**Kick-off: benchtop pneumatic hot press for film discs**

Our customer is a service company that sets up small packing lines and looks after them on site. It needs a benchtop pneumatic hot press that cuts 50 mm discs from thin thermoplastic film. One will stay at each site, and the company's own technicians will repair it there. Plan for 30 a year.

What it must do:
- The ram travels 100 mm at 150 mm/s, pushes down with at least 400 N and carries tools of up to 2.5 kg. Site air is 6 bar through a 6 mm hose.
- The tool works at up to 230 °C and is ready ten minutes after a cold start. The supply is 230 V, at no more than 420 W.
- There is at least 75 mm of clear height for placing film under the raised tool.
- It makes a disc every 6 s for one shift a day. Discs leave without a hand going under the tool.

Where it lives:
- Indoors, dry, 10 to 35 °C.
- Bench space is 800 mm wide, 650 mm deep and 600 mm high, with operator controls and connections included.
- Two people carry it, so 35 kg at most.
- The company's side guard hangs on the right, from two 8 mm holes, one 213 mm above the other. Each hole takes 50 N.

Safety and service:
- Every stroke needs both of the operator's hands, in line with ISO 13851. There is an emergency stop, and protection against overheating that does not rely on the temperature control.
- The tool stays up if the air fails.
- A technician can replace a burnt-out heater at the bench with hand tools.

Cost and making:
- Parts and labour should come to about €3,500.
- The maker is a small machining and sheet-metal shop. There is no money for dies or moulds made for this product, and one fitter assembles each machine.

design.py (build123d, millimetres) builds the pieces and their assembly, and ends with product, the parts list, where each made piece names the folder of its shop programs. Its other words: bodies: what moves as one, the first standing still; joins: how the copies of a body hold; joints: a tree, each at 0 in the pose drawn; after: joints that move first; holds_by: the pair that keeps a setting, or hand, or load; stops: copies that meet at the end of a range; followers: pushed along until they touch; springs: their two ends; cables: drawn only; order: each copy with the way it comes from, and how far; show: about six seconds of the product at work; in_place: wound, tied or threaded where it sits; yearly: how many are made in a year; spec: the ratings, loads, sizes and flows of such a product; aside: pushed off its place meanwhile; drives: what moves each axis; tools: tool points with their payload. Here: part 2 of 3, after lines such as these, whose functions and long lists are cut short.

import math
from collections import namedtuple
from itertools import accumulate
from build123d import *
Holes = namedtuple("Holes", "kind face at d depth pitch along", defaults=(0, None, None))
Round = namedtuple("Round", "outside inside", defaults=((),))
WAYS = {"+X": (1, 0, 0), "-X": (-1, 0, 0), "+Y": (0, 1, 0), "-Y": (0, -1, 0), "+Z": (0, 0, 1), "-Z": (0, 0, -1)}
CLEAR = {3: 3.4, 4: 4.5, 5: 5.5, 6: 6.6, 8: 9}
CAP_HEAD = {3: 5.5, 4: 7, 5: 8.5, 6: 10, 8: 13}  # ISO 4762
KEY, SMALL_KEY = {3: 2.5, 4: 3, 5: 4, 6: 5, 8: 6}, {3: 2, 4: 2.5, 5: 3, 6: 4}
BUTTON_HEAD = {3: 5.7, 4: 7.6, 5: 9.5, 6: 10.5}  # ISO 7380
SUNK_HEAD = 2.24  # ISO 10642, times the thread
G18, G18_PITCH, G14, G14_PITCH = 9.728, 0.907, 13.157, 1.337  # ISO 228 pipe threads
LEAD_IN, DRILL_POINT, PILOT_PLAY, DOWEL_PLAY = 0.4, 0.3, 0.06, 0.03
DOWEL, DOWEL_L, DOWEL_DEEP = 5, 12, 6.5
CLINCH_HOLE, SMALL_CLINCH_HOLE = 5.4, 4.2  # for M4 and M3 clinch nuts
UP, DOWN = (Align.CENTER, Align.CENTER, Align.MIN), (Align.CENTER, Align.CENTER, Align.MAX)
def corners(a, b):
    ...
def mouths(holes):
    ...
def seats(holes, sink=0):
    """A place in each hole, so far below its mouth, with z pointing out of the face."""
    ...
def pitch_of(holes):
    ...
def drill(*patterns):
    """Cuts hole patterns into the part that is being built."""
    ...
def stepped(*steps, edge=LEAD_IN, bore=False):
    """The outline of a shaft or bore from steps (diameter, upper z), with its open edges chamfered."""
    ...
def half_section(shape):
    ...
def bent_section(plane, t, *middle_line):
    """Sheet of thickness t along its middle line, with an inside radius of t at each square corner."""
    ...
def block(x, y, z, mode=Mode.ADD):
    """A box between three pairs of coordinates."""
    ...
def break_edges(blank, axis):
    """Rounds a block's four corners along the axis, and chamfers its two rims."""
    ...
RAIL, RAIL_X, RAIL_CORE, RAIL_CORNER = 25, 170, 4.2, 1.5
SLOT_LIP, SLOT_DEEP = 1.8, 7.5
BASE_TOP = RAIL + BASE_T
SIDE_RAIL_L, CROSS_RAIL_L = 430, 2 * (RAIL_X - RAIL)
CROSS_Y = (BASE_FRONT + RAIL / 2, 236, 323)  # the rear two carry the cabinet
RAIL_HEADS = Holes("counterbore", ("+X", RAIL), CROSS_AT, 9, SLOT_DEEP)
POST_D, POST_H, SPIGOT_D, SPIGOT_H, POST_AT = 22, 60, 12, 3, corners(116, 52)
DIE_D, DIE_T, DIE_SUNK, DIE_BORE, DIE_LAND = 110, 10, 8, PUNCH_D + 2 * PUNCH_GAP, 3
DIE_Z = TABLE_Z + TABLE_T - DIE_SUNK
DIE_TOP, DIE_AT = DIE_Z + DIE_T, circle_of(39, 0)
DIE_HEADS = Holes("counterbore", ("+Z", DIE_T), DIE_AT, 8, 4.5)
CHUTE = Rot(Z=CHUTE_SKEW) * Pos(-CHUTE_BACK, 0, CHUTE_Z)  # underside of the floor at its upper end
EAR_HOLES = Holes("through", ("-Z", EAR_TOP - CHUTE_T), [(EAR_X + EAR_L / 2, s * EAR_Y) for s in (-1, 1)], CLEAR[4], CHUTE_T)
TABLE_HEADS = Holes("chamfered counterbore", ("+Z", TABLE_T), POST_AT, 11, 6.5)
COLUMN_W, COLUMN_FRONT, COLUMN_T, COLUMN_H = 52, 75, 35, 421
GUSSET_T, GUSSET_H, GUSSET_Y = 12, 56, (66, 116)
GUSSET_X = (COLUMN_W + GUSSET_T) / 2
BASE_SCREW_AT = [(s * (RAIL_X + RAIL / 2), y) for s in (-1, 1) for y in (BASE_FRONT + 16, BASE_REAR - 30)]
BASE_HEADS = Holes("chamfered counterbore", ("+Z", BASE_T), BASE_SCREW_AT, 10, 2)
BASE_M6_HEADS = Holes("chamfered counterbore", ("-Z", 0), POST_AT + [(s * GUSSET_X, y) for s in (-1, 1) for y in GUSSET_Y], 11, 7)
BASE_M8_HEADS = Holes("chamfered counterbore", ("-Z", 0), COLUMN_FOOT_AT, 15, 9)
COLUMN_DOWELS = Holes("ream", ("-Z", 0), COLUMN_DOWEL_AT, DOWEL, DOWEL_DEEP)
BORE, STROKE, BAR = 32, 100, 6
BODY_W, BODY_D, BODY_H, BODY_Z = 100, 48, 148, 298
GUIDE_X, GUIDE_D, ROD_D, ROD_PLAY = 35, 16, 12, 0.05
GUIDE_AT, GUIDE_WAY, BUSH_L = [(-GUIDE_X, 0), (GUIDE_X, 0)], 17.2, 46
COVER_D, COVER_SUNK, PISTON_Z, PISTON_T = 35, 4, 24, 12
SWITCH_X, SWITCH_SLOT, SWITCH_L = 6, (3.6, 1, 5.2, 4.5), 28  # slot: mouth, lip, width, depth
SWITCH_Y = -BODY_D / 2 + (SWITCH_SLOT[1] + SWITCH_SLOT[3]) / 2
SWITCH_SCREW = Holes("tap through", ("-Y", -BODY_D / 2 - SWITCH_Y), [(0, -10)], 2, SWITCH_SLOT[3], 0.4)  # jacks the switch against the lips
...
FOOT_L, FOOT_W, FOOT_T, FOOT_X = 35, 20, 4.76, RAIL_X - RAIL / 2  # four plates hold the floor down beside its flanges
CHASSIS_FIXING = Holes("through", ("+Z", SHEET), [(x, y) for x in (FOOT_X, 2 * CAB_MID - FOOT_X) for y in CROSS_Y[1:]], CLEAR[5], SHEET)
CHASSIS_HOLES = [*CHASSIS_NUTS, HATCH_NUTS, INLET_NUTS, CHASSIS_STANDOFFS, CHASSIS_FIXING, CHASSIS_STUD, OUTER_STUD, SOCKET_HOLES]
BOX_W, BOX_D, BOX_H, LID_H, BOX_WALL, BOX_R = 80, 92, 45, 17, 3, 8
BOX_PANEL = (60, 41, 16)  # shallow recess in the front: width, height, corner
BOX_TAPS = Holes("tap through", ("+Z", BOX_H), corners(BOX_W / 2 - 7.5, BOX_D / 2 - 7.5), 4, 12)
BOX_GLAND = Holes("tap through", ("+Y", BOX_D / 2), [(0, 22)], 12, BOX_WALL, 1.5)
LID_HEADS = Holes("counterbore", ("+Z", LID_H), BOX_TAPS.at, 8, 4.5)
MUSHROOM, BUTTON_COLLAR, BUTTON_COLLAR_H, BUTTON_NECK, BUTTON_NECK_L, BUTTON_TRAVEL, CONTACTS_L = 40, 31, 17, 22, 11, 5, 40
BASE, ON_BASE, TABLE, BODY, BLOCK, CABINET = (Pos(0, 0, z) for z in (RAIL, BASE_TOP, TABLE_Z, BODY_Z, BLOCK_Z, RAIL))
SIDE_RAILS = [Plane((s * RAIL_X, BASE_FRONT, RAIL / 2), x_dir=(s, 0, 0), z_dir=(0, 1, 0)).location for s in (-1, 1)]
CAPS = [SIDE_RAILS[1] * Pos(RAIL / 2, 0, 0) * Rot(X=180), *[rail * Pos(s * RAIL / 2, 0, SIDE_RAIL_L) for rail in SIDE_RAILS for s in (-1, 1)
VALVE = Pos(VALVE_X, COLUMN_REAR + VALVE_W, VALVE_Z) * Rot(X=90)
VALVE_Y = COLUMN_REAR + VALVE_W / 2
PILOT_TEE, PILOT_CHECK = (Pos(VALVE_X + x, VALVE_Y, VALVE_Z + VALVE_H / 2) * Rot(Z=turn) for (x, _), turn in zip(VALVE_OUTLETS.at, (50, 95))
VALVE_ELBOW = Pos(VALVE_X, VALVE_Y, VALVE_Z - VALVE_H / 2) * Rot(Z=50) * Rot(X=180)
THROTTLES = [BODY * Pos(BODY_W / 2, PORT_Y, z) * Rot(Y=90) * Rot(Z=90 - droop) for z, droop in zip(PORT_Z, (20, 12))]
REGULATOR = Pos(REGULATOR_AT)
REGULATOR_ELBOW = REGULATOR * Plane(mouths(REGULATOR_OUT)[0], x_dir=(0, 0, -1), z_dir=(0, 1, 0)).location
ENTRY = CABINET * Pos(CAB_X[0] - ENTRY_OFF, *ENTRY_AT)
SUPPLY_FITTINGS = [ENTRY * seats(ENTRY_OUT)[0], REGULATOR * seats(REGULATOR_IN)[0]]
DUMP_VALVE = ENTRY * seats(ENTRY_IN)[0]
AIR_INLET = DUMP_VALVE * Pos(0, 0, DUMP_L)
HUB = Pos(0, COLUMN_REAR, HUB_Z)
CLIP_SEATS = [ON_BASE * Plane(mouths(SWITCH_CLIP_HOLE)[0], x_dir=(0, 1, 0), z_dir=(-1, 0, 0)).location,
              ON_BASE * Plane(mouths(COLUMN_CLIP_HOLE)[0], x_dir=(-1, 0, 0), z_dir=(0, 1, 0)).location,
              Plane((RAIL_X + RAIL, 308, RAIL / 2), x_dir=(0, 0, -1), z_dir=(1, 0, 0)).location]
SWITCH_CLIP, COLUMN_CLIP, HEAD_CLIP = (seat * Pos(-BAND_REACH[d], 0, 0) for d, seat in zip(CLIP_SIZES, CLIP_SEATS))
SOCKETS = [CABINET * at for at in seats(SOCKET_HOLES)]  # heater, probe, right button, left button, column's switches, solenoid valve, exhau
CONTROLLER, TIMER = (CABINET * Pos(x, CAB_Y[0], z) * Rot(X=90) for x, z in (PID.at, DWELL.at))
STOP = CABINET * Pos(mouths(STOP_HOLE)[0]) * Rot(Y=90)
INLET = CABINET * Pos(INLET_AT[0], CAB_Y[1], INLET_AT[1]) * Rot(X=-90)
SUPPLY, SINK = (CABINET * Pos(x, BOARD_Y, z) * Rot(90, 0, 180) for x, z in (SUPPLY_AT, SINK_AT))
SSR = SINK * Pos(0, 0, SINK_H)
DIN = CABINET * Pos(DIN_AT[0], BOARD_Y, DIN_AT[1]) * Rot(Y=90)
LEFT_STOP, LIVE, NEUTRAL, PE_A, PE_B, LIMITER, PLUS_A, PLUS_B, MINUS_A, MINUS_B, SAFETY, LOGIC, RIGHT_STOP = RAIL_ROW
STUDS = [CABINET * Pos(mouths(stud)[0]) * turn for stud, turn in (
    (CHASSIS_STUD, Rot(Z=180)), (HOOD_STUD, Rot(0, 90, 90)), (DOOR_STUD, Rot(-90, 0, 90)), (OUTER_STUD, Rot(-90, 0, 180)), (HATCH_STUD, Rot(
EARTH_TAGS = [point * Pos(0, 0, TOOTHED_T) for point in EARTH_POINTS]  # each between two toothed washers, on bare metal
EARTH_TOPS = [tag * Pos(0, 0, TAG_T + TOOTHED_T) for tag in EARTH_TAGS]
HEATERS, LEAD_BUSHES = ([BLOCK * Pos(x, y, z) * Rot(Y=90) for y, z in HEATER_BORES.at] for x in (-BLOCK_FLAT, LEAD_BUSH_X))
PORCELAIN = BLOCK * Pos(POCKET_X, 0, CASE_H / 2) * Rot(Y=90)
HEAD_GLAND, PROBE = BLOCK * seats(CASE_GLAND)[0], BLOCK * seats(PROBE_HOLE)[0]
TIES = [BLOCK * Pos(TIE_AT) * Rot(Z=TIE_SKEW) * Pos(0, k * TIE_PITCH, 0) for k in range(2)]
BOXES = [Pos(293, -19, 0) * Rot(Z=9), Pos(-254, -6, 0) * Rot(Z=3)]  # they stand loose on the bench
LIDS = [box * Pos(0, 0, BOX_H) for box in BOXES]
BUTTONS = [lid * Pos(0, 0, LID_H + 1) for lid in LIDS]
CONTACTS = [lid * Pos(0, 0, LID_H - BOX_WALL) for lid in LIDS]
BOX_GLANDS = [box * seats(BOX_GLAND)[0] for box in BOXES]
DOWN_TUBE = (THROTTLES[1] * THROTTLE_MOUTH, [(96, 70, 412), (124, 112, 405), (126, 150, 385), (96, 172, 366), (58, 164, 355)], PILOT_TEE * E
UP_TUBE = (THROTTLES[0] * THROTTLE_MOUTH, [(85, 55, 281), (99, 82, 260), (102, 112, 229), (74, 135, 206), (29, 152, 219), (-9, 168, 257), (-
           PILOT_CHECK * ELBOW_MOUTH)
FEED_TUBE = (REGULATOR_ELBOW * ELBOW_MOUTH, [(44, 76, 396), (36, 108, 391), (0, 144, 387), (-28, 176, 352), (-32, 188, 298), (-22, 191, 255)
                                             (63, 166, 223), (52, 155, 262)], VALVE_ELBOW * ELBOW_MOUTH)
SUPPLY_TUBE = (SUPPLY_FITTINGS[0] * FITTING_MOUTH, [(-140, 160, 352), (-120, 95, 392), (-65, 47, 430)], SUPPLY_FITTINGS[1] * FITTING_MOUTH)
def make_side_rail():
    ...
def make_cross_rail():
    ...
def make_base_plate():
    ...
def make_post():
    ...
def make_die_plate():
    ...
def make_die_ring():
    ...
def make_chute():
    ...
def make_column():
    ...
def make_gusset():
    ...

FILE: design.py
def make_spacer_block():
    with BuildPart() as spacer:
        block((-COLUMN_W / 2, COLUMN_W / 2), (BODY_D / 2, COLUMN_FRONT), (0, SPACER_H))
        break_edges(spacer, Axis.Y)
        drill(*SPACER_HOLES)
    return spacer.part


# ---------------------------------------------------------------- guided cylinder

def body_section():
    mouth, lip, wide, deep = SWITCH_SLOT
    with BuildSketch() as section:
        RectangleRounded(BODY_W, BODY_D, 2)
        with Locations((sum(FRONT_GROOVE) / 2, -BODY_D / 2)):
            RectangleRounded(FRONT_GROOVE[1] - FRONT_GROOVE[0], 2 * GROOVE_DEEP, 1, mode=Mode.SUBTRACT)
        with Locations(*[(s * BODY_W / 2, sum(SIDE_GROOVE) / 2) for s in (-1, 1)]):
            RectangleRounded(2 * GROOVE_DEEP, SIDE_GROOVE[1] - SIDE_GROOVE[0], 1, mode=Mode.SUBTRACT)
        with Locations((-SWITCH_X, SWITCH_Y), (SWITCH_X, SWITCH_Y)):
            RectangleRounded(wide, deep - lip, 0.5, mode=Mode.SUBTRACT)
            Rectangle(mouth, deep, align=(Align.CENTER, Align.MAX), mode=Mode.SUBTRACT)
    return section.sketch


def make_cylinder_body():
    with BuildPart() as body:
        extrude(body_section(), BODY_H)
        drill(*BODY_HOLES)  # its covers, bushes, seals, bumpers and airways are left undrawn
    return body.part


def make_piston_rod():
    with BuildPart() as rod:
        Cylinder((ROD_D - ROD_PLAY) / 2, PISTON_ROD_L, align=UP)
        with Locations((0, 0, PISTON_ROD_L)):
            Cylinder(BORE / 2 - ROD_PLAY, PISTON_T, align=UP)
        drill(ROD_TAP)
    return rod.part


def make_guide_rod():
    with BuildPart() as rod:
        Cylinder((GUIDE_D - ROD_PLAY) / 2, GUIDE_ROD_L, align=UP)
        chamfer(rod.edges().sort_by(Axis.Z)[-1], LEAD_IN)
        drill(ROD_TAP)
    return rod.part


def tool_plate_outline():
    with BuildSketch() as outline:
        RectangleRounded(PLATE_W, PLATE_D, PLATE_R)
    return outline.sketch


def make_tool_plate():
    with BuildPart() as plate:
        extrude(tool_plate_outline(), PLATE_T)
        drill(*PLATE_HOLES)
    return plate.part


# ---------------------------------------------------------------- head

def make_insulating_disc():
    with BuildPart() as disc:
        revolve(half_section(DISC), Axis.Z)
        drill(*DISC_HOLES)
    return disc.part


def make_head_skirt():
    side, front, top = SKIRT_X - SKIRT_T / 2, SKIRT_Y[0] + SKIRT_T / 2, DISC_T + SKIRT_T / 2
    with BuildPart() as skirt:
        walls = bent_section(Plane.XY.offset(SKIRT_LOW), SKIRT_T, (-side, SKIRT_Y[1]), (-side, front), (side, front), (side, SKIRT_Y[1]))
        extrude(walls, DISC_T - 2 * SKIRT_T - SKIRT_LOW, dir=(0, 0, 1))
        for s in (-1, 1):
            ear = bent_section(Plane.XZ.offset(SKIRT_EAR_W / 2), SKIRT_T, (s * side, 0), (s * side, top), (s * SKIRT_EAR_TIP, top))
            extrude(ear, SKIRT_EAR_W, dir=(0, 1, 0))
        ear = bent_section(Plane.YZ.offset(-SKIRT_EAR_W / 2), SKIRT_T, (front, 0), (front, top), (-SKIRT_EAR_TIP, top))
        extrude(ear, SKIRT_EAR_W, dir=(1, 0, 0))
        drill(SKIRT_HOLES)
    return skirt.part


def make_head_adapter():
    with BuildPart() as adapter:
        revolve(half_section(ADAPTER), Axis.Z)
        drill(*ADAPTER_HOLES)
    return adapter.part


def make_heater_block():
    with BuildPart() as heater:
        with BuildSketch():
            Circle(BLOCK_D / 2)
            Rectangle(2 * BLOCK_FLAT, 2 * BLOCK_D, mode=Mode.INTERSECT)
        extrude(amount=BLOCK_H)
        drill(*BLOCK_HOLES, BLOCK_DOWEL_MOUTH)
    return heater.part


def case_outline(x, width=CASE_W, height=CASE_H, corner=CASE_R):
    with BuildSketch(Plane.YZ.offset(x)) as outline, Locations((0, CASE_H / 2)):
        RectangleRounded(width, height, corner)
    return outline.sketch


def make_terminal_box():
    with BuildPart() as case:
        extrude(case_outline(CASE_X[0]), CASE_X[1] - CASE_X[0])
        extrude(case_outline(POCKET_X, POCKET_W, POCKET_H, POCKET_R), CASE_X[1] - POCKET_X, mode=Mode.SUBTRACT)
        drill(*CASE_HOLES)
    return case.part


def make_terminal_lid():
    with BuildPart() as lid:
        extrude(case_outline(CASE_X[1]), CASE_LID_T)
        drill(CASE_LID_HOLES)
    return lid.part


def make_punch():
    with BuildPart() as punch:
        revolve(half_section(PUNCH), Axis.Z)
        with Locations((0, 0, GULLET_DEEP)), PolarLocations(GULLET_RING, TEETH):
            Cone(PUNCH_HOLLOW * BEVEL_SLOPE, 0, PUNCH_HOLLOW, rotation=(0, 0, 180), align=DOWN, mode=Mode.SUBTRACT)
        drill(PUNCH_HOLES)
    return punch.part


def make_ejector():
    with BuildPart() as ejector:
        revolve(half_section(EJECTOR), Axis.Z)
        drill(EJECTOR_BORE)
    return ejector.part


def make_stripper_ring():
    with BuildPart() as ring:
        with BuildSketch():
            Circle(STRIPPER_D / 2)
            Circle(DIE_BORE / 2 + 1, mode=Mode.SUBTRACT)
        extrude(amount=STRIPPER_T)
        drill(*STRIPPER_HOLES)
    return ring.part


def make_stripper_pin():
    with BuildPart() as pin:
        revolve(half_section(PIN), Axis.Z)
        drill(*PIN_HOLES)
    return pin.part


def make_stop_collar():
    with BuildPart() as collar:
        revolve(half_section(COLLAR), Axis.Z)
        drill(*COLLAR_HOLES)
    return collar.part


def plain_ring(outside, bore, length):
    with BuildPart() as ring:
        Cylinder(outside / 2, length, align=UP)
        Cylinder(bore / 2, length, align=UP, mode=Mode.SUBTRACT)
    return ring.part


def coil_spring(spring):
    return plain_ring(spring.outer, spring.outer - 2 * spring.wire, spring.fitted)


def make_stripper_spring():
    return coil_spring(STRIPPER_SPRING)


def make_ejector_spring():
    return coil_spring(EJECTOR_SPRING)


# ---------------------------------------------------------------- bracket and cabinet

def make_regulator_bracket():
    x, z = (COLUMN_W + BRACKET_T) / 2, REGULATOR_AT[2] + BRACKET_T / 2
    with BuildPart() as bracket:
        extrude(bent_section(Plane.XZ.offset(-BRACKET_Y[0]), BRACKET_T, (x, BRACKET_LOW), (x, z), (BRACKET_BEND + 1, z)), BRACKET_Y[1] - BRACKET_Y[0], dir=(0, 1, 0))
        chamfer(bracket.edges().filter_by(Axis.X).group_by(Axis.Z)[0].sort_by(Axis.Y)[0], BRACKET_CROP)
        with BuildSketch(Plane.XY.offset(REGULATOR_AT[2])) as shelf:
            Polygon(*BRACKET_SHELF, align=None)
            fillet(shelf.vertices().group_by(Axis.Y)[0], PLATE_R)
        extrude(amount=BRACKET_T)
        drill(BRACKET_HOLES, BRACKET_EYE)
    return bracket.part


def make_cabinet_chassis():
    half, inset = SHEET / 2, 2 * SHEET
    left, right, back = CHASSIS_X[0] + half, CHASSIS_X[1] - half, CAB_Y[1] - half
    with BuildPart() as chassis:
        shell = bent_section(Plane.YZ.offset(CHASSIS_X[0] + inset), SHEET, (CHASSIS_FRONT, half), (back, half), (back, CAB_H - half), (CHASSIS_FRONT, CAB_H - half))
        extrude(shell, CHASSIS_X[1] - CHASSIS_X[0] - 2 * inset, dir=(1, 0, 0))
        for z, tip in ((half, CAB_FLANGE), (CAB_H - half, CAB_H - CAB_FLANGE)):
            extrude(bent_section(Plane.XZ.offset(-FLANGE_Y[0]), SHEET, (left, tip), (left, z), (right, z), (right, tip)), FLANGE_Y[1] - FLANGE_Y[0], dir=(0, 1, 0))
        tip = CAB_Y[1] - CAB_FLANGE
        extrude(bent_section(Plane.XY.offset(FLANGE_Z[0]), SHEET, (left, tip), (left, back), (right, back), (right, tip)), FLANGE_Z[1] - FLANGE_Z[0], dir=(0, 0, 1))
        with Locations((INLET_AT[0], CAB_Y[1], INLET_AT[1])):
            Box(INLET_CUT[0], 3 * SHEET, INLET_CUT[1], mode=Mode.SUBTRACT)
        with BuildSketch(Plane.XZ.offset(-CAB_Y[1])), Locations(HATCH_AT):
            RectangleRounded(*HATCH_OPENING, 8)
        extrude(amount=SHEET, mode=Mode.SUBTRACT)
        drill(*CHASSIS_HOLES)
    return chassis.part


def make_cabinet_hood():
    left, right, front = CAB_X[0] + SHEET / 2, CAB_X[1] - SHEET / 2, CAB_Y[0] + SHEET / 2
    with BuildPart() as hood:
        extrude(bent_section(Plane.XY, SHEET, (left, CAB_Y[1]), (left, front), (right, front), (right, CAB_Y[1])), CAB_H, dir=(0, 0, 1))
        with BuildSketch(Plane.XZ.offset(-CAB_Y[0])):
            for kind in (PID, DWELL):
                with Locations(kind.at):
                    Rectangle(kind.cut, kind.cut)
            with Locations((CAB_MID, OPENING_Z)):
                RectangleRounded(*OPENING, 8)
        extrude(amount=-SHEET, mode=Mode.SUBTRACT)
        with BuildSketch(Plane.YZ.offset(CAB_X[0])):
            with Locations(*VENT_AT):
                SlotOverall(*VENT)
        extrude(amount=SHEET, mode=Mode.SUBTRACT)
        drill(*HOOD_FIXING, DOOR_NUTS, ENTRY_NUTS, STOP_HOLE, HOOD_STUD)
    return hood.part


def make_cabinet_cover():
    y, z = DOOR_Y + SHEET / 2, DOOR_Z[1] - SHEET / 2
    with BuildPart() as cover:
        extrude(bent_section(Plane.YZ.offset(CAB_X[0]), SHEET, (y, DOOR_Z[0]), (y, z), (CAB_Y[0] - DOOR_LIP, z)), CAB_X[1] - CAB_X[0], dir=(1, 0, 0))
        fillet(cover.edges().filter_by(Axis.Z).group_by(Axis.Y)[0], PLATE_R)
        drill(DOOR_FIXING, DOOR_STUD)
    return cover.part


def make_cabinet_hatch():
    with BuildPart() as hatch:
        with BuildSketch(Plane.XZ.offset(-CAB_Y[1])), Locations(HATCH_AT):
            RectangleRounded(HATCH_W, HATCH_H, PLATE_R)
        extrude(amount=-SHEET)
        drill(HATCH_FIXING, HATCH_STUD)
    return hatch.part


def make_guard_tab():
    with BuildPart() as tab:
        Box(TAB_L, TAB_H, TAB_T, align=Align.MIN)
        fillet(tab.edges().filter_by(Axis.Z).group_by(Axis.X)[-1], TAB_R)
        drill(TAB_HOLE)
    return tab.part


def make_foot_plate():
    with BuildPart() as plate:
        with BuildSketch():
            RectangleRounded(FOOT_L, FOOT_W, PLATE_R)
            Circle(CLEAR[5] / 2, mode=Mode.SUBTRACT)
        extrude(amount=FOOT_T)
    return plate.part


def make_mounting_plate():
    with BuildPart() as plate:
        block(BOARD_X, (BOARD_Y, BOARD_Y + BOARD_T), BOARD_Z)
        fillet(plate.edges().filter_by(Axis.Y), PLATE_R)
        drill(BOARD_FIXING, SUPPLY_FIXING, BOARD_NUTS)
    return plate.part


# ---------------------------------------------------------------- standard parts

def hexagon(across_flats, low, high, mode=Mode.ADD):
    with BuildSketch(Plane.XY.offset(low)) as flats:
        RegularPolygon(across_flats / 2, 6, major_radius=False)
    extrude(flats.sketch, high - low, mode=mode)


def make_cap_screw(d, length):
    head = CAP_HEAD[d]
    with BuildPart() as screw:
        revolve(half_section(Round([(0.8 * d, -length), (d, 0.1 * d - length), (d, 0), (head, 0), (head, 0.9 * d), (head - 0.2 * d, d)])), Axis.Z)
        hexagon(KEY[d], 0.45 * d, d, Mode.SUBTRACT)
    return screw.part


def make_sunk_screw(d, length):
    with BuildPart() as screw:
        revolve(half_section(Round([(0.8 * d, -length), (d, 0.1 * d - length), (d, (1 - SUNK_HEAD) * d / 2), (SUNK_HEAD * d, 0)])), Axis.Z)
        hexagon(SMALL_KEY[d], -0.4 * d, 0, Mode.SUBTRACT)
    return screw.part


def make_button_screw(d, length):
    with BuildPart() as screw:
        Cylinder(BUTTON_HEAD[d] / 2, 0.55 * d, align=UP)
        fillet(screw.edges().sort_by(Axis.Z)[-1], 0.475 * d)
        Cylinder(d / 2, length, align=DOWN)
        hexagon(SMALL_KEY[d], 0.2 * d, 0.55 * d, Mode.SUBTRACT)
    return screw.part


def make_set_screw(d, length, key):
    with BuildPart() as screw:
        Cylinder(d / 2, length, align=DOWN)
        chamfer(screw.edges().sort_by(Axis.Z)[0], d / 8)
        hexagon(key, -0.4 * length, 0, Mode.SUBTRACT)
    return screw.part


def make_pin(d, length):
    with BuildPart() as pin:
        revolve(half_section(Round(stepped((d, length), edge=0.5))), Axis.Z)
    return pin.part


def make_nut(d, across_flats, height):
    with BuildPart() as nut:
        hexagon(across_flats, 0, height)
        Cylinder(d / 2, height, align=UP, mode=Mode.SUBTRACT)
    return nut.part


def make_clinch_nut(d, shank, outside, height):
    with BuildPart() as nut:
        revolve(half_section(Round([(shank, -0.9), (shank, 0), (outside, 0), (outside, height)], [(d, -0.9), (d, height)])), Axis.Z)
    return nut.part


def make_hammer_nut(d):
    with BuildPart() as nut:
        Box(5.8, 10, 3.1, align=DOWN)
        chamfer(nut.edges().group_by(Axis.Z)[0].filter_by(Axis.X), 1)
        Box(5.8, 5.8, 1.3, align=UP)
        Cylinder(d / 2, 10, mode=Mode.SUBTRACT)
    return nut.part


def make_end_cap():
    with BuildPart() as cap:
        Box(RAIL - 0.2, RAIL - 0.2, 3, align=UP)
        fillet(cap.edges().filter_by(Axis.Z), RAIL_CORNER)
        fillet(cap.edges().group_by(Axis.Z)[-1], 1)
        Cylinder(RAIL_CORE / 2 + 0.045, 7, align=DOWN)
    return cap.part


def make_ring_terminal():
    with BuildPart() as tag:
        Cylinder(4, TAG_T, align=UP)
        block((0, 9), (-1.5, 1.5), (0, TAG_T))
        with Locations(Pos(8, 0, 1.8) * Rot(Y=90)):
            Cylinder(1.7, 6, align=UP)
        Cylinder(2.15, 2 * TAG_T, mode=Mode.SUBTRACT)
    return tag.part


def make_p_clip(d):
    loop, bend, tip = (d + BAND_T) / 2, 1 + BAND_T / 2, BAND_REACH[d] + BAND_W / 2
    centre, upper = loop + BAND_T / 2, BAND_GRIP - BAND_T / 2
    fall = math.degrees(math.asin((centre - upper - bend) / (loop + bend)))
    knee = (loop + bend) * math.cos(math.radians(fall))
    with BuildPart() as band:
        with BuildLine(Plane.XZ) as path:
            Line((tip, BAND_T / 2), (0, BAND_T / 2))
            CenterArc((0, centre), loop, -90, -270 - fall)
            CenterArc((knee, upper + bend), bend, 180 - fall, 90 + fall)
            Line((knee, upper), (tip, upper))
        with BuildSketch(Plane((tip, 0, BAND_T / 2), x_dir=(0, 1, 0), z_dir=(-1, 0, 0))):
            Rectangle(BAND_W, BAND_T)
        sweep(path=path.line)
        drill(Holes("through", ("-Z", 0), [(BAND_REACH[d], 0)], 4.4, BAND_W))
        fillet(band.edges().filter_by(Axis.Z).group_by(Axis.X)[-1], 0.4 * BAND_W)
    return band.part


def make_cable_tie():
    radius = TIE_BUNDLE / 2
    with BuildPart() as tie:
        Cylinder(radius + TIE_T, TIE_W, rotation=(90, 0, 0))
        with Locations((0, 0, -radius - TIE_T / 2)):
            Box(*TIE_HEAD, align=DOWN)
        Cylinder(radius, TIE_W, rotation=(90, 0, 0), mode=Mode.SUBTRACT)
    return tie.part


def make_gland(thread, entry, across_flats, height, cable):
    with BuildPart() as gland:
        Cylinder(across_flats / 2 - 0.5, height, align=UP)
        fillet(gland.edges().sort_by(Axis.Z)[-1], 2.5)
        Cylinder(thread / 2, entry, align=DOWN)
        hexagon(across_flats, 0, 3.5)
        hexagon(across_flats, 6, 0.7 * height)
        Cylinder(cable / 2, 3 * height, mode=Mode.SUBTRACT)
    return gland.part


# ---------------------------------------------------------------- bought air parts

def push_in_branch(height):
    """The side branch of a fitting: a socket for the tube, and the way to it from the thread."""
    with Locations(Pos(0, 0, height) * Rot(Y=90)):
        Cylinder(5.8, ELBOW_REACH - 2.5, align=UP)
        Cylinder(4.8, ELBOW_REACH, align=UP)
        Cylinder(TUBE_BORE / 2, ELBOW_REACH, align=UP, mode=Mode.SUBTRACT)
        with Locations((0, 0, ELBOW_REACH)):
            Cylinder(TUBE_D / 2, TUBE_IN, align=DOWN, mode=Mode.SUBTRACT)
    with Locations((0, 0, height + 2.5)):
        Cylinder(2.25, 2 * height, align=DOWN, mode=Mode.SUBTRACT)


def make_elbow(thread, entry, across_flats):
    with BuildPart() as elbow:
        Cylinder(6.4, ELBOW_H + 6.4, align=UP)
        Cylinder(thread / 2, entry, align=DOWN)
        hexagon(across_flats, 0, 5.5)
        push_in_branch(ELBOW_H)
    return elbow.part


def make_pilot_elbow(body_d, open_to_pilot):
    """An elbow on a valve outlet, with a socket for the pilot tube on top."""
    with BuildPart() as elbow:
        Cylinder(body_d / 2, PILOT_H - 4, align=UP)
        Cylinder(PILOT_D, PILOT_H, align=UP)
        Cylinder(G14 / 2, 7, align=DOWN)
        hexagon(17, 0, 5.5)
        push_in_branch(ELBOW_H)
        drill(Holes("counterbore", ("+Z", PILOT_H), [(0, 0)], PILOT_D, PILOT_IN))
        if open_to_pilot:
            drill(Holes("through", ("+Z", PILOT_H), [(0, 0)], PILOT_BORE, PILOT_H))
    return elbow.part


def make_pilot_tube():
    with BuildPart() as tube:
        with BuildLine(Plane.XZ) as path:
            bow = CenterArc((0, 1), OUTLET_PITCH / 2, 0, 180)
            for tip in (bow @ 0, bow @ 1):
                Line(tip, (tip.X, -PILOT_IN))
        with BuildSketch(Plane((OUTLET_PITCH / 2, 0, -PILOT_IN))):
            Circle(PILOT_D / 2)
            Circle(PILOT_BORE / 2, mode=Mode.SUBTRACT)
        sweep(path=path.line)
    return tube.part


def make_speed_controller():
    with BuildPart() as throttle:
        revolve(half_section(Round([(G18, -6), (G18, 0), (12, 0), (12, 10), (15, 10), (15, 25), (13, 26), (5, 26), (5, 29), (10, 29), (10, 32), (9, 33)])), Axis.Z)
        hexagon(14, 0, 8)
        hexagon(8, 26, 28)  # locks the needle
        push_in_branch(THROTTLE_H)
    return throttle.part


def make_tube(start, way, end):
    """Drawn about the mouth that it leaves."""
    last = start.inverse() * end
    inner, outer = Pos(-TUBE_IN, 0, 0), Pos(3, 0, 0)
    with BuildPart() as tube:
        with BuildLine() as path:
            leaving = Line(inner.position, outer.position)
            entering = Line((last * outer).position, (last * inner).position)
            Spline(leaving @ 1, *[(start.inverse() * Pos(p)).position for p in way], entering @ 0, tangents=(leaving % 1, entering % 0), tangent_scalars=(1, 1))
        with BuildSketch(Plane(leaving @ 0, z_dir=leaving % 0)):
            Circle(TUBE_D / 2)
            Circle(TUBE_BORE / 2, mode=Mode.SUBTRACT)
        sweep(path=path.wire())
    return tube.part

def make_valve_body():
    with BuildPart() as valve:
        block((-VALVE_L / 2 - 5, VALVE_L / 2), (-VALVE_H / 2, VALVE_H / 2), (0, VALVE_W))
        fillet(valve.edges().filter_by(Axis.X), 1)
        drill(VALVE_FIXING, VALVE_OUTLETS, VALVE_SUPPLY, VALVE_EXHAUSTS)
    return valve.part


def make_valve_coil():
    with BuildPart() as coil:
        block((VALVE_L / 2, COIL_X[0]), (1 - VALVE_H / 2, VALVE_H / 2 - 1), (0.5, VALVE_W - 0.5))
        block(COIL_X, (1.5 - VALVE_H / 2, VALVE_H / 2 - 1), (0.2, VALVE_W - 0.2))
        with Locations(Pos(COIL_X[1], 0, VALVE_W / 2) * Rot(Y=90)):
            Cylinder(7, 5, align=UP)
        with Locations((COIL_X[1] - 12, 6 - VALVE_H / 2, VALVE_W)):
            Box(*COIL_RECESS, align=DOWN, mode=Mode.SUBTRACT)
    return coil.part


def make_valve_plug():
    with BuildPart() as plug:
        block((COIL_X[0] - 2, COIL_X[1]), (VALVE_H / 2 - 1, VALVE_H / 2 + 29), (1, VALVE_W - 1))
        fillet(plug.edges().filter_by(Axis.Z).group_by(Axis.Y)[-1], 3)
        with Locations(Pos(COIL_LEAD) * Rot(Y=90)):
            Cylinder(7, 7, align=DOWN)
        with Locations(Pos(sum(COIL_X) / 2, VALVE_H / 2 + 29, VALVE_W / 2) * Rot(X=-90)):
            Cylinder(2.75, 1.5, align=UP)  # its fixing screw
    return plug.part


def make_silencer():
    with BuildPart() as silencer:
        Cylinder(G18 / 2, 6, align=DOWN)
        hexagon(12, 0, 4)
        Cone(5.5, 4.5, 7, align=UP)
        Cylinder(2.5, 6, align=DOWN, mode=Mode.SUBTRACT)
    return silencer.part


def make_regulator():
    with BuildPart() as regulator:
        Box(REGULATOR_W, REGULATOR_W, 28, align=DOWN)
        fillet(regulator.edges().filter_by(Axis.Z), 3)
        revolve(half_section(Round([(20, -40), (22, -39), (22, -28)])), Axis.Z)  # cap over the poppet
        revolve(half_section(Round([(REGULATOR_NECK, 0), (REGULATOR_NECK, 9), (16, 9), (16, 11), (19.5, 11), (19, 34), (16, 36)])), Axis.Z)  # neck and knob
        with Locations((0, 0, 16)), PolarLocations(10.2, 10):
            Cylinder(1.5, 20, align=UP, mode=Mode.SUBTRACT)
        with Locations(Pos(REGULATOR_W / 2, 0, REGULATOR_PORT) * Rot(Y=90)):
            Cylinder(9.5, 4, align=UP)  # gauge
        drill(REGULATOR_IN, REGULATOR_OUT, *[port._replace(d=d, depth=REGULATOR_W / 2 + 2) for port, d in ((REGULATOR_IN, 6), (REGULATOR_OUT, 5))])
    return regulator.part


def make_dump_valve():
    with BuildPart() as valve:
        revolve(half_section(Round([(G18, -6), (G18, 0), (12, 0), (12, 12), (19, 12), (20, 13), (20, 31), (19, 32)])), Axis.Z)
        hexagon(14, 0, 5)
        hexagon(14, 32, DUMP_L)
        drill(DUMP_INLET, DUMP_INLET._replace(d=TUBE_BORE, depth=2 * DUMP_L))
    return valve.part


def make_straight_fitting():
    with BuildPart() as fitting:
        revolve(half_section(Round([(G18, -6), (G18, 0), (11.6, 0), (11.6, FITTING_L - 2.5), (9.6, FITTING_L - 2.5), (9.6, FITTING_L)])), Axis.Z)
        hexagon(13, 0, 8)
        drill(*[Holes("through", ("+Z", FITTING_L), [(0, 0)], d, depth) for d, depth in ((TUBE_D, TUBE_IN), (TUBE_BORE, 2 * FITTING_L))])
    return fitting.part


def make_air_filter():
    with BuildPart() as housing:
        with Locations((0, (ENTRY_LINK + ENTRY_W) / 2, 0)):
            Box(ENTRY_W, ENTRY_W, 30)
            fillet(housing.edges().filter_by(Axis.Z), 4)
            Cylinder(17, 75, align=DOWN)  # bowl
            fillet(housing.edges().sort_by(Axis.Z)[0], 10)
            Cylinder(3, 90, align=DOWN)  # barb for a drain hose
        link = (-ENTRY_LINK / 2, ENTRY_LINK / 2)
        block((-14, ENTRY_OFF), link, (-14, 14))
        block((ENTRY_OFF - ENTRY_EAR_T, ENTRY_OFF), link, (-ENTRY_EAR, ENTRY_EAR))
        drill(ENTRY_FIXING, ENTRY_IN, ENTRY_IN._replace(d=TUBE_D, depth=ENTRY_W + ENTRY_LINK))
    return housing.part


def make_exhaust_valve():
    with BuildPart() as valve:
        with Locations((0, EXHAUST_Y, 0)):
            Box(ENTRY_W, EXHAUST_L, EXHAUST_H)
            Box(VALVE_W, VALVE_COIL, EXHAUST_H / 2 + EXHAUST_COIL, align=UP)
        fillet(valve.edges().filter_by(Axis.Z), 4)
        drill(ENTRY_OUT, ENTRY_EXHAUST, ENTRY_OUT._replace(d=TUBE_D, depth=EXHAUST_L))
    return valve.part


# ---------------------------------------------------------------- bought electric parts

def make_reed_switch():
    mouth, lip, wide, deep = SWITCH_SLOT
    with BuildPart() as switch:
        block((0.1 - wide / 2, wide / 2 - 0.1), ((lip - deep) / 2, (deep - lip) / 2 - 0.2), (-SWITCH_L / 2, SWITCH_L / 2))
        fillet(switch.edges().filter_by(Axis.Z), 0.5)
        block((0.2 - mouth / 2, mouth / 2 - 0.2), (-(deep + lip) / 2, 0), (-SWITCH_L / 2, SWITCH_L / 2))
        drill(SWITCH_SCREW)
    return switch.part


def make_porcelain_terminal():
    _, length, height = PORCELAIN_SIZE
    with BuildPart() as terminal:
        Box(*PORCELAIN_SIZE, align=UP)
        fillet(terminal.edges().filter_by(Axis.Z), 1)
        drill(*[Holes("counterbore", ("+Z", height), at, d, depth) for at, d, depth in (
            ([(0, 0)], 5.8, height - PORCELAIN_SEAT), ([(0, 0)], CLEAR[3], height), (corners(POLE_PITCH / 2, 5), 4.5, 3))])
        drill(*[Holes("counterbore", face, [(s * POLE_PITCH / 2, POLE_Z) for s in (-1, 1)], 4, 2) for face in (("-Y", -length / 2), ("+Y", length / 2))])
    return terminal.part


def make_lead_bush():
    with BuildPart() as bush:
        revolve(half_section(LEAD_BUSH), Axis.Z)
    return bush.part


def make_thermocouple():
    with BuildPart() as probe:
        Cylinder(3, 9, align=DOWN)
        hexagon(8, 0, 4)
        Cylinder(2, 16, align=UP)
    return probe.part


def make_distributor():
    with BuildPart() as hub:
        block((-HUB_W / 2, HUB_W / 2), (0, HUB_T), (-HUB_L / 2, HUB_L / 2))
        fillet(hub.edges().filter_by(Axis.Y), 3)
        with Locations(*[Pos(0, HUB_T, k * HUB_PITCH) * Rot(X=-90) for k in (-0.5, 0.5)]):
            Cylinder(5, 16, align=UP)  # M8 ports with their plugs
        drill(HUB_HOLES)
    return hub.part


def make_socket():
    with BuildPart() as socket:
        Cylinder(SOCKET_THREAD / 2, SOCKET_TAIL, align=DOWN)
        hexagon(18, 0, 4)
        drill(Holes("counterbore", ("+Z", 4), [(0, 0)], 12, 9))
        block((-0.5, 0.5), (3, 4), (-5, 0))  # key
    return socket.part


def make_plug():
    with BuildPart() as plug:
        revolve(half_section(Round([(12, -4), (12, 4), (15, 4), (15, 14), (13, 14), (13, 30), (8, PLUG_END)])), Axis.Z)
        drill(Holes("counterbore", ("-Z", -4), [(0, 0)], 8.7, 6))
    return plug.part


def ratchet(body, mode):
    """The two pawls of a mounting frame, or their notches in the case."""
    with Locations((0, 0, -SHEET - 8)), GridLocations(0, body, 1, 2):
        Box(10, 1, 2, align=DOWN, mode=mode)


def make_instrument(kind):
    body = kind.cut - PANEL_PLAY
    with BuildPart() as case:
        Box(kind.bezel, kind.bezel, BEZEL_T, align=UP)
        fillet(case.edges().filter_by(Axis.Z), 3)
        chamfer(case.edges().group_by(Axis.Z)[-1], 1.5)
        with Locations((0, kind.window_y, BEZEL_T)):
            Box(*kind.window, 1, align=DOWN, mode=Mode.SUBTRACT)
        with Locations((0, kind.key_y, BEZEL_T)), GridLocations(kind.key_pitch, 0, 4, 1):
            Box(*kind.key, 1.2, align=UP)
        Box(body, body, kind.deep, align=DOWN)
        with Locations((0, 0, -kind.deep)), GridLocations(body - 10, SCREW_PITCH, 2, kind.rows):
            Box(10, 6.7, 4, align=UP, mode=Mode.SUBTRACT)  # terminals
        ratchet(body, Mode.SUBTRACT)
    return case.part


def make_controller_keypad():
    with BuildPart() as keypad:
        with BuildSketch(Plane.XY.offset(BEZEL_T)), Locations((0, PID.key_y)):
            Rectangle(PID.bezel - 6, PID.key[1] + 3)
            with GridLocations(PID.key_pitch, 0, 4, 1):
                Rectangle(*PID.key, mode=Mode.SUBTRACT)
        extrude(amount=0.5)
    return keypad.part


def make_controller_display():
    with BuildPart() as display:
        with Locations((0, PID.window_y, BEZEL_T - 0.2)):
            Box(*PID.window, 0.8, align=DOWN)
    return display.part


def make_panel_clamp(kind):
    body = kind.cut - PANEL_PLAY
    with BuildPart() as clamp:
        with Locations((0, 0, -SHEET)):
            Box(body + 4, body + 4, 10, align=DOWN)
            Box(body, body, 10, align=DOWN, mode=Mode.SUBTRACT)
        ratchet(body, Mode.ADD)
    return clamp.part


def make_mains_inlet():
    with BuildPart() as inlet:
        with BuildSketch():
            Rectangle(INLET_CUT[0] + 4, INLET_CUT[1] + 3.5)
            SlotCenterToCenter(INLET_PITCH, 2 * INLET_LUG, rotation=90)
        extrude(amount=INLET_T)
        drill(INLET_FIXING, INLET_FIXING._replace(kind="countersink", d=3 * SUNK_HEAD))
        Box(INLET_CUT[0] - 0.3, INLET_CUT[1] - 0.3, INLET_DEEP, align=DOWN)
        block((-21.5, -5.5), (-12, 12), (-14, 3), Mode.SUBTRACT)
        with Locations((-15, -7, -14), (-11, 0, -14), (-15, 7, -14)):
            Box(4, 2, 13, align=UP)
        block((-3, 5), (-11, 11), (3, 4))  # fuse drawer
        block((9, 21), (-9, 9), (3, 6.5))  # rocker
        with Locations((0, 0, -INLET_DEEP)), GridLocations(14, 0, 3, 1):
            Box(4.8, 0.8, 8, align=DOWN)
    return inlet.part


def make_power_supply():
    with BuildPart() as supply:
        Box(51, 62.5, 28, align=UP)
        block((-26, 26), (-32, -17.25), (15, 28), Mode.SUBTRACT)
        with Locations((0, -24, 15)), GridLocations(7.62, 0, 5, 1):
            Cylinder(2.7, 2.5, align=UP)  # terminal screws
        with Locations((0, 7, 28)), GridLocations(8, 8, 4, 4):
            Cylinder(2.5, 2, mode=Mode.SUBTRACT)
        drill(SUPPLY_TAPS)
    return supply.part


def make_solid_state_relay():
    with BuildPart() as relay:
        Box(45, 60, 23, align=UP)
        fillet(relay.edges().filter_by(Axis.Z), 2)
        with Locations((0, 0, 3)), GridLocations(0, SSR_PITCH + 10, 1, 2):
            Box(10, 20, 20, align=UP, mode=Mode.SUBTRACT)
        with Locations((0, 0, 14)), GridLocations(25.4, SSR_PITCH + 1, 2, 2):
            Box(11, 12, 9, align=UP, mode=Mode.SUBTRACT)
            Cylinder(3.5, 3.5, align=UP)  # terminal screws
        drill(Holes("through", ("-Z", 0), SSR_TAPS.at, CLEAR[4], 3))
    return relay.part


def make_heat_sink():
    with BuildPart() as sink:
        Box(SINK_W, 64, SINK_FOOT, align=UP)
        Box(10, 64, SINK_H, align=UP)
        with Locations(*[(0, 0, SINK_H - 7 * k) for k in range(4)]):
            Box(48, 64, 2.5, align=DOWN)
        drill(SINK_FIXING, SSR_TAPS)
    return sink.part


def make_din_rail():
    side = [(13.5, 0), (13.5, 1 - DIN_H), (DIN_W / 2, 1 - DIN_H), (DIN_W / 2, -DIN_H), (12.5, -DIN_H), (12.5, -1)]
    with BuildPart() as rail:
        with BuildSketch():
            Polygon(*[(-x, y) for x, y in side], *side[::-1], align=None)
        extrude(amount=DIN_L)
        drill(DIN_FIXING)
    return rail.part


def make_rail_module(width, length=MODULE_L, shoulder=44, nose=58):
    """A housing that clips on the 35 mm rail, with its terminals on the shoulders."""
    with BuildPart() as module:
        block((-length / 2, length / 2), (-shoulder, 4), (0, width))
        block((-length / 4, length / 4), (-nose, 0), (0, width))
        block((-DIN_W / 2, DIN_W / 2), (0, 1), (0, width), Mode.SUBTRACT)
        block((0.6 - DIN_W / 2, DIN_W / 2 - 0.6), (0, 4), (0, width), Mode.SUBTRACT)
        drill(Holes("counterbore", ("-Y", -shoulder), [(s * (length / 2 - x), width / 2) for s in (-1, 1) for x in (4, 10)], 4, 2))
    return module.part


def make_palm_box():
    with BuildPart() as box:
        with BuildSketch():
            RectangleRounded(BOX_W, BOX_D, BOX_R)
        extrude(amount=BOX_H)
        chamfer(box.edges().filter_by(Axis.Z, reverse=True), 0.8)
        extrude(box_room(BOX_WALL), BOX_H, mode=Mode.SUBTRACT)
        with BuildSketch(Plane.XZ.offset(BOX_D / 2)), Locations((0, BOX_H / 2)):
            RectangleRounded(*BOX_PANEL)
        extrude(amount=-0.8, mode=Mode.SUBTRACT)
        drill(BOX_TAPS, BOX_GLAND)
    return box.part


def box_room(z):
    with BuildSketch(Plane.XY.offset(z)) as room:
        RectangleRounded(BOX_W - 2 * BOX_WALL, BOX_D - 2 * BOX_WALL, BOX_R - BOX_WALL)
        with Locations(*BOX_TAPS.at):
            Circle(6, mode=Mode.SUBTRACT)
    return room.sketch


def make_palm_box_lid():
    with BuildPart() as lid:
        with BuildSketch():
            RectangleRounded(BOX_W, BOX_D, BOX_R)
        extrude(amount=LID_H)
        fillet(lid.edges().group_by(Axis.Z)[-1], 2.5)
        chamfer(lid.edges().group_by(Axis.Z)[0], 0.8)
        extrude(box_room(0), LID_H - BOX_WALL, mode=Mode.SUBTRACT)
        drill(LID_HEADS, LID_HEADS._replace(d=CLEAR[4], depth=LID_H), LID_HEADS._replace(at=[(0, 0)], d=STOP_HOLE.d))
    return lid.part


def make_legend_plate(width, length):
    with BuildPart() as plate:
        with BuildSketch():
            RectangleRounded(width, length, 2)
            Circle(STOP_HOLE.d / 2, mode=Mode.SUBTRACT)
        extrude(amount=1)
    return plate.part


def make_button_body():
    top = BUTTON_COLLAR_H
    with BuildPart() as body:
        revolve(half_section(Round([(BUTTON_NECK, -BUTTON_NECK_L), (BUTTON_NECK, 0), (35, 0), (35, 4), (BUTTON_COLLAR, 5), (BUTTON_COLLAR, top)],
                                   [(16, -BUTTON_NECK_L), (16, 0), (12.2, 0), (12.2, top)])), Axis.Z)
    return body.part


def make_mushroom():
    ceiling, hem, skirt = BUTTON_COLLAR_H + BUTTON_TRAVEL, 11, 17.5
    with BuildPart() as head:
        with BuildSketch(Plane.XZ):
            with BuildLine():
                stem = Polyline((0, 42), (0, -2), (7.5, -2), (7.5, 0), (6, 0), (6, ceiling), (BUTTON_COLLAR / 2 + 0.2, ceiling), (BUTTON_COLLAR / 2 + 0.2, hem),
                                (skirt, hem), (skirt, 31), (MUSHROOM / 2, 33), (MUSHROOM / 2, 35.5))
                rim = TangentArc(stem @ 1, (MUSHROOM / 2 - 2.5, 39), tangent=(0, 1))
                TangentArc(stem @ 0, rim @ 1, tangent=(1, 0))
            make_face()
        revolve(axis=Axis.Z)
    return head.part


def make_contact_block():
    with BuildPart() as contacts:
        Cylinder(14.5, 14, align=DOWN)
        Box(20, 38, CONTACTS_L, align=DOWN)
        Cylinder(BUTTON_NECK / 2, 10, align=DOWN, mode=Mode.SUBTRACT)
        drill(Holes("counterbore", ("-Z", -CONTACTS_L), corners(5, 13), 5.5, 1))  # terminal screws
    return contacts.part


if __name__ == "__main__":
    post, cross_rail, gusset, guide_rod = make_post(), make_cross_rail(), make_gusset(), make_guide_rod()
    pin, collar, spring, silencer = make_stripper_pin(), make_stop_collar(), make_stripper_spring(), make_silencer()
    dowel, m6x25, m4x6, m4x8, m4x12 = make_pin(DOWEL, DOWEL_L), make_cap_screw(6, 25), make_button_screw(4, 6), make_button_screw(4, 8), make_sunk_screw(4, 12)
    button_body, mushroom, contact_block, rail_terminal = make_button_body(), make_mushroom(), make_contact_block(), make_rail_module(TERMINAL_W, TERMINAL_L, 30, 34)

    def each(part, places):
        return [place * part for place in places]

    def fitted(part, owner, *patterns, sink=None):
        """The part in each hole of its owner: on the counterbore's floor, or so far below the mouth."""
        return [owner * seat * part for holes in patterns for seat in seats(holes, holes.depth if sink is None else sink)]

    assembly = Compound(children=[
        BASE * make_base_plate(),  # Base plate-1
        *each(make_side_rail(), SIDE_RAILS),  # Side rail
        *[Pos(-CROSS_RAIL_L / 2, y, RAIL / 2) * Rot(Y=90) * cross_rail for y in CROSS_Y],  # Cross rail
        *each(make_cap_screw(5, 55), [rail * seat for rail in SIDE_RAILS for seat in seats(RAIL_HEADS, SLOT_DEEP)]),  # Rail screw
        *each(make_end_cap(), CAPS),  # End cap
        *each(make_hammer_nut(5), [Pos(*p, RAIL - SLOT_LIP) * Rot(Z=turn) for at, turn in ((BASE_SCREW_AT + CHASSIS_FIXING.at[:2], 90), (CHASSIS_FIXING.at[2:], 0)) for p in at]),  # Hammer nut
        *fitted(make_cap_screw(5, 25), BASE, BASE_HEADS),  # Base screw
        *[Pos(*p, BASE_TOP - SPIGOT_H) * post for p in POST_AT],  # Post
        *fitted(m6x25, BASE, BASE_M6_HEADS),  # Underside screw
        TABLE * make_die_plate(),  # Die plate-1
        *fitted(make_cap_screw(6, 20), TABLE, TABLE_HEADS),  # Die plate screw
        Pos(0, 0, DIE_Z) * make_die_ring(),  # Die ring-1
        *fitted(make_cap_screw(4, 12), Pos(0, 0, DIE_Z), DIE_HEADS),  # Die screw
        CHUTE * make_chute(),  # Chute-1
        *fitted(m4x8, CHUTE, EAR_HOLES, sink=0),  # Chute screw
        ON_BASE * make_column(),  # Column-1
        *fitted(make_cap_screw(8, 30), BASE, BASE_M8_HEADS),  # Column screw
        *[Pos(s * GUSSET_X, 0, BASE_TOP) * gusset for s in (-1, 1)],  # Gusset
        *fitted(m6x25, ON_BASE, *COLUMN_SIDES, sink=-GUSSET_T),  # Gusset screw
        *fitted(dowel, ON_BASE, COLUMN_DOWELS, sink=DOWEL_L / 2),  # Dowel
        *fitted(dowel, BODY, SPACER_DOWELS, BODY_DOWELS, sink=DOWEL_L / 2),  # Dowel
        BODY * make_spacer_block(),  # Spacer block-1
        *fitted(make_cap_screw(6, 40), ON_BASE, COLUMN_HEADS)[:4],  # Spacer screw

        BODY * make_cylinder_body(),  # Cylinder body-1
        *fitted(make_cap_screw(5, 50), BODY, BODY_HEADS),  # Cylinder screw
        *fitted(make_set_screw(G18, 8, 5), BODY, SPARE_PORTS, sink=0),  # Port plug
        *each(make_reed_switch(), [Pos(p) for p in SWITCH_AT]),  # Reed switch
        *each(make_set_screw(2, 4, 0.9), [Pos(p) * seats(SWITCH_SCREW, 0.5)[0] for p in SWITCH_AT]),  # Switch screw
        Pos(0, 0, PLATE_Z + PLATE_T) * make_piston_rod(),  # Piston rod-1
        *[Pos(*p, PLATE_Z + PLATE_T) * guide_rod for p in GUIDE_AT],  # Guide rod
        Pos(0, 0, PLATE_Z) * make_tool_plate(),  # Tool plate-1
        *fitted(make_cap_screw(6, 16), Pos(0, 0, PLATE_Z), ROD_HEADS),  # Rod screw

        *fitted(make_button_screw(6, 35), Pos(0, 0, ADAPTER_Z), ADAPTER_HEADS),  # Head screw
        *fitted(make_nut(6, 10, 5.2), Pos(0, 0, PLATE_Z), PLATE_BOLTS, sink=0),  # Head nut
        *each(make_pin(DOWEL, 24), [Pos(*p, ADAPTER_Z + 1.5) for p in HEAD_DOWEL_AT]),  # Head dowel
        Pos(0, 0, DISC_Z) * make_insulating_disc(),  # Insulating disc-1
        Pos(0, 0, DISC_Z) * make_head_skirt(),  # Head skirt-1
        *fitted(m4x8, Pos(0, 0, DISC_Z), SKIRT_HOLES, sink=0),  # Skirt screw
        Pos(0, 0, ADAPTER_Z) * make_head_adapter(),  # Head adapter-1
        *fitted(plain_ring(*HEAD_SPACER), BLOCK, SPACER_WELLS),  # Head spacer
        *fitted(m6x25, BLOCK, BLOCK_HEADS),  # Block screw
        *fitted(make_pin(DOWEL, BLOCK_DOWEL_L), BLOCK, BLOCK_DOWEL_MOUTH, sink=BLOCK_DOWEL_SUNK),  # Block dowel
        BLOCK * make_heater_block(),  # Heater block-1
        *each(make_pin(HEATER_D - 0.04, HEATER_L), HEATERS),  # Cartridge heater
        *fitted(plain_ring(*RETAINER), BLOCK, RETAINER_HOLE, sink=0),  # Retaining washer
        *fitted(make_button_screw(5, 8), BLOCK, RETAINER_HOLE, sink=-RETAINER[2]),  # Retaining screw
        *each(make_lead_bush(), LEAD_BUSHES),  # Lead bush
        BLOCK * make_terminal_box(),  # Terminal box-1
        *fitted(make_cap_screw(3, 25), BLOCK, CASE_HEADS),  # Terminal box screw
        PORCELAIN * make_porcelain_terminal(),  # Porcelain terminal-1
        PORCELAIN * Pos(0, 0, PORCELAIN_SEAT) * make_cap_screw(3, 12),  # Porcelain screw-1
        BLOCK * make_terminal_lid(),  # Terminal lid-1
        *fitted(make_button_screw(3, 8), BLOCK, CASE_LID_HOLES, sink=0),  # Terminal lid screw
        *each(make_ring_terminal(), EARTH_TAGS),  # Earth terminal
        *each(plain_ring(8, 4.3, TOOTHED_T), [tag * Pos(0, 0, z) for tag in EARTH_TAGS for z in (-TOOTHED_T, TAG_T)]),  # Toothed washer
        EARTH_TOPS[-2] * make_cap_screw(4, 8),  # Earth screw-1
        EARTH_TOPS[-1] * m4x8,  # Frame earth screw-1
        HEAD_GLAND * make_gland(CASE_GLAND.d, GLAND_ENTRY, 12, 17, 5.5),  # Head gland-1
        PROBE * make_thermocouple(),  # Thermocouple-1
        *each(make_cable_tie(), TIES),  # Cable tie
        Pos(0, 0, PUNCH_Z) * make_punch(),  # Punch-1
        *fitted(make_cap_screw(5, 12), Pos(0, 0, PUNCH_Z), PUNCH_HOLES, sink=0),  # Punch screw
        Pos(0, 0, EJECTOR_Z) * make_ejector(),  # Ejector-1
        Pos(0, 0, EJECTOR_SEAT) * make_ejector_spring(),  # Ejector spring-1
        Pos(0, 0, DIE_TOP) * make_stripper_ring(),  # Stripper ring-1
        *[Pos(*p, PIN_Z) * pin for p in PIN_AT],  # Stripper pin
        *[Pos(*p, PIN_Z) * spring for p in PIN_AT],  # Stripper spring
        *[Pos(*p, COLLAR_Z) * collar for p in PIN_AT],  # Stop collar
        *fitted(m4x12, Pos(0, 0, DIE_TOP), STRIPPER_HEADS, sink=0.2),  # Stripper screw
        *[Pos(*p, COLLAR_Z + COLLAR_T) * m4x12 for p in PIN_AT],  # Stripper screw

        *each(make_speed_controller(), THROTTLES),  # Speed controller
        VALVE * make_valve_body(),  # Solenoid valve-1
        VALVE * make_valve_coil(),  # Valve coil-1
        VALVE * make_valve_plug(),  # Valve plug-1
        *fitted(make_cap_screw(4, 30), VALVE, VALVE_FIXING, sink=0),  # Valve screw
        VALVE_ELBOW * make_elbow(G14, 7, 16),  # Valve elbow-1
        PILOT_TEE * make_pilot_elbow(13, True),  # Pilot tee-1
        PILOT_CHECK * make_pilot_elbow(16, False),  # Check valve-1
        Pos(VALVE_X, VALVE_Y, VALVE_Z + VALVE_H / 2 + PILOT_H) * make_pilot_tube(),  # Pilot tube-1
        *fitted(silencer, VALVE, VALVE_EXHAUSTS, sink=0),  # Silencer
        *fitted(silencer, ENTRY, ENTRY_EXHAUST, sink=0),  # Silencer
        Pos(0, 0, 0) * make_regulator_bracket(),  # Regulator bracket-1
        *each(make_cap_screw(5, 12), seats(BRACKET_HOLES)),  # Bracket screw
        REGULATOR * make_regulator(),  # Regulator-1
        REGULATOR * Pos(0, 0, BRACKET_T) * make_nut(REGULATOR_NECK, 24, 5),  # Regulator nut-1
        REGULATOR_ELBOW * make_elbow(G18, 6, 13),  # Regulator elbow-1
        DUMP_VALVE * make_dump_valve(),  # Dump valve-1
        ENTRY * make_air_filter(),  # Air filter-1
        ENTRY * make_exhaust_valve(),  # Exhaust valve-1
        *fitted(m4x8, ENTRY, ENTRY_FIXING, sink=0),  # Filter screw
        *each(make_straight_fitting(), [*SUPPLY_FITTINGS, AIR_INLET]),  # Straight fitting
        SUPPLY_TUBE[0] * make_tube(*SUPPLY_TUBE),  # Supply tube-1
        DOWN_TUBE[0] * make_tube(*DOWN_TUBE),  # Down tube-1
        UP_TUBE[0] * make_tube(*UP_TUBE),  # Up tube-1
        FEED_TUBE[0] * make_tube(*FEED_TUBE),  # Feed tube-1
        HUB * make_distributor(),  # Distributor-1
        *fitted(make_cap_screw(4, 25), HUB, HUB_HOLES, sink=0),  # Distributor screw
        SWITCH_CLIP * make_p_clip(3),  # Switch lead clip-1
        COLUMN_CLIP * make_p_clip(8),  # Column cable clip-1
        HEAD_CLIP * make_p_clip(8),  # Head lead clip-1
        CLIP_SEATS[2] * Pos(0, 0, -SLOT_LIP) * Rot(Z=90) * make_hammer_nut(4),  # Clip nut-1
        *each(plain_ring(9, 4.3, WASHER_T), [seat * Pos(0, 0, BAND_GRIP) for seat in CLIP_SEATS]),  # Clip washer
        *each(make_button_screw(4, 10), [seat * Pos(0, 0, BAND_GRIP + WASHER_T) for seat in CLIP_SEATS]),  # Clip screw

        CABINET * make_cabinet_chassis(),  # Cabinet chassis-1
        *each(make_foot_plate(), [CABINET * Pos(p) for p in mouths(CHASSIS_FIXING)]),  # Foot plate
        *fitted(make_cap_screw(5, 12), CABINET, CHASSIS_FIXING, sink=-FOOT_T),  # Chassis screw
        SOCKETS[0] * make_socket(),  # Heater socket-1
        SOCKETS[0] * make_plug(),  # Heater plug-1
        SOCKETS[1] * make_socket(),  # Probe socket-1
        SOCKETS[1] * make_plug(),  # Probe plug-1
        *each(make_socket(), SOCKETS[2:4]),  # Button socket

        *each(make_plug(), SOCKETS[2:4]),  # Button plug
        SOCKETS[4] * make_socket(),  # Column socket-1
        SOCKETS[4] * make_plug(),  # Column plug-1
        SOCKETS[5] * make_socket(),  # Coil socket-1
        SOCKETS[5] * make_plug(),  # Coil plug-1
        SOCKETS[6] * make_socket(),  # Exhaust socket-1
        SOCKETS[6] * make_plug(),  # Exhaust plug-1
        *fitted(make_nut(SOCKET_THREAD, 19, 3), CABINET, SOCKET_HOLES, sink=SHEET + 3),  # Socket nut
        *fitted(make_clinch_nut(4, CLINCH_HOLE, 7.9, 2), CABINET, *CHASSIS_NUTS, DOOR_NUTS, BOARD_NUTS, HATCH_NUTS, ENTRY_NUTS, sink=0),  # Clinch nut
        *fitted(plain_ring(STANDOFF_D, 4, STANDOFF_H), CABINET, CHASSIS_STANDOFFS),  # Standoff
        *each(make_pin(4, 12), STUDS),  # Earth stud
        *each(make_nut(4, 7, 3.2), EARTH_TOPS[:len(STUDS)]),  # Earth nut
        CABINET * make_mounting_plate(),  # Mounting plate-1
        *fitted(m4x8, CABINET, BOARD_FIXING, sink=0),  # Mounting plate screw
        SUPPLY * make_power_supply(),  # Power supply-1
        *fitted(make_cap_screw(3, 5), CABINET, SUPPLY_FIXING, sink=0),  # Supply screw
        SINK * make_heat_sink(),  # Heat sink-1
        *fitted(m4x8, SINK, SINK_FIXING, sink=0),  # Heat sink screw
        SSR * make_solid_state_relay(),  # Solid state relay-1
        *fitted(m4x8, SINK, SSR_TAPS, sink=-3),  # Relay screw
        DIN * make_din_rail(),  # DIN rail-1
        *fitted(m4x6, DIN, DIN_FIXING, sink=0),  # DIN rail screw
        *each(rail_terminal, [LIVE, NEUTRAL, PLUS_A, PLUS_B, MINUS_A, MINUS_B]),  # Rail terminal
        *each(rail_terminal, [PE_A, PE_B]),  # Earth rail terminal
        LIMITER * make_rail_module(LIMITER_W),  # Thermal cut-out-1
        SAFETY * make_rail_module(SAFETY_W),  # Two-hand relay-1
        LOGIC * make_rail_module(LOGIC_W),  # Logic relay-1
        *each(make_rail_module(TERMINAL_W, 46, 24, 28), [LEFT_STOP, RIGHT_STOP]),  # Rail end stop
        INLET * make_mains_inlet(),  # Mains inlet-1
        *fitted(make_sunk_screw(3, 8), INLET, INLET_FIXING, sink=0),  # Inlet screw
        *fitted(make_clinch_nut(3, SMALL_CLINCH_HOLE, 6.3, 1.5), CABINET, INLET_NUTS, sink=0),  # Inlet clinch nut
        CABINET * make_cabinet_hood(),  # Cabinet hood-1
        *fitted(m4x6, CABINET, *HOOD_FIXING, sink=0),  # Hood screw
        CABINET * make_cabinet_cover(),  # Cabinet cover-1
        *fitted(m4x6, CABINET, DOOR_FIXING, sink=0),  # Cover screw
        *each(make_guard_tab(), [CABINET * Pos(TAB_X, DOOR_Y, z) * Rot(X=90) for z in TAB_Z]),  # Guard tab
        CABINET * make_cabinet_hatch(),  # Cabinet hatch-1
        *fitted(m4x6, CABINET, HATCH_FIXING, sink=0),  # Hatch screw
        CONTROLLER * make_instrument(PID),  # Controller-1
        CONTROLLER * make_controller_keypad(),  # Controller keypad-1
        CONTROLLER * make_controller_display(),  # Controller display-1
        CONTROLLER * make_panel_clamp(PID),  # Controller clamp-1
        TIMER * make_instrument(DWELL),  # Dwell timer-1
        TIMER * make_panel_clamp(DWELL),  # Timer clamp-1
        STOP * make_legend_plate(44, 44),  # Stop plate-1
        STOP * Pos(0, 0, 1) * button_body,  # Stop button body-1
        STOP * Pos(0, 0, 1) * mushroom,  # Stop button head-1
        STOP * Pos(0, 0, -SHEET) * contact_block,  # Stop button contacts-1

        *each(make_palm_box(), BOXES),  # Palm box
        *each(make_palm_box_lid(), LIDS),  # Palm box lid
        *each(make_cap_screw(4, 20), [lid * seat for lid in LIDS for seat in seats(LID_HEADS, LID_HEADS.depth)]),  # Lid screw
        *each(make_gland(BOX_GLAND.d, 8, 15, 22, 6.5), BOX_GLANDS),  # Box gland
        *each(make_nut(BOX_GLAND.d, 15, 3), [gland * Pos(0, 0, -BOX_WALL - 3) for gland in BOX_GLANDS]),  # Gland nut
        *each(make_legend_plate(44, 52), [lid * Pos(0, 0, LID_H) for lid in LIDS]),  # Legend plate
        *each(button_body, BUTTONS),  # Palm button body
        *each(mushroom, BUTTONS),  # Palm button head
        *each(contact_block, CONTACTS),  # Palm button contacts
    ])


# ---------------------------------------------------------------- product

def made(material, finish, *names):
    return {name: {"folder": name.lower().replace(" ", "_"), "material": material, "finish": finish} for name in names}


def unit(name, material, finish, grams, *threads, **more):
    return {"bought": name, "material": material, "finish": finish, "grams": grams, "threads": list(threads), **more}


def thread(male, d, pitch, z0, z1):
    return {"male": male, "d": d, "pitch": pitch, "from": [0, 0, z0], "to": [0, 0, z1]}


def tapped(*patterns):
    return [{"male": False, "d": holes.d, "pitch": pitch_of(holes), "from": list(a.position), "to": list(b.position)}
            for holes in patterns for a, b in zip(seats(holes), seats(holes, holes.depth))]


def copies(name, last=1, first=1):
    return [f"{name}-{k}" for k in range(first, last + 1)]


def one(*names):
    return [f"{name}-1" for name in names]


def put(names, way=None, travel=60):
    return {"put": names} | ({"from": list(WAYS.get(way, way)), "travel": travel} if way else {})


def group(name, steps, way=None, travel=60):
    return [{"group": name, "steps": steps}, put(["@" + name], way, travel)]


def end(place, x=0, y=0, z=0, out="+Z", body="frame"):
    """Where a cable ends on a placed part, and the way it leaves."""
    point = (place * Pos(x, y, z)).position
    return body, point, (place * Pos(x, y, z) * Pos(WAYS[out])).position - point
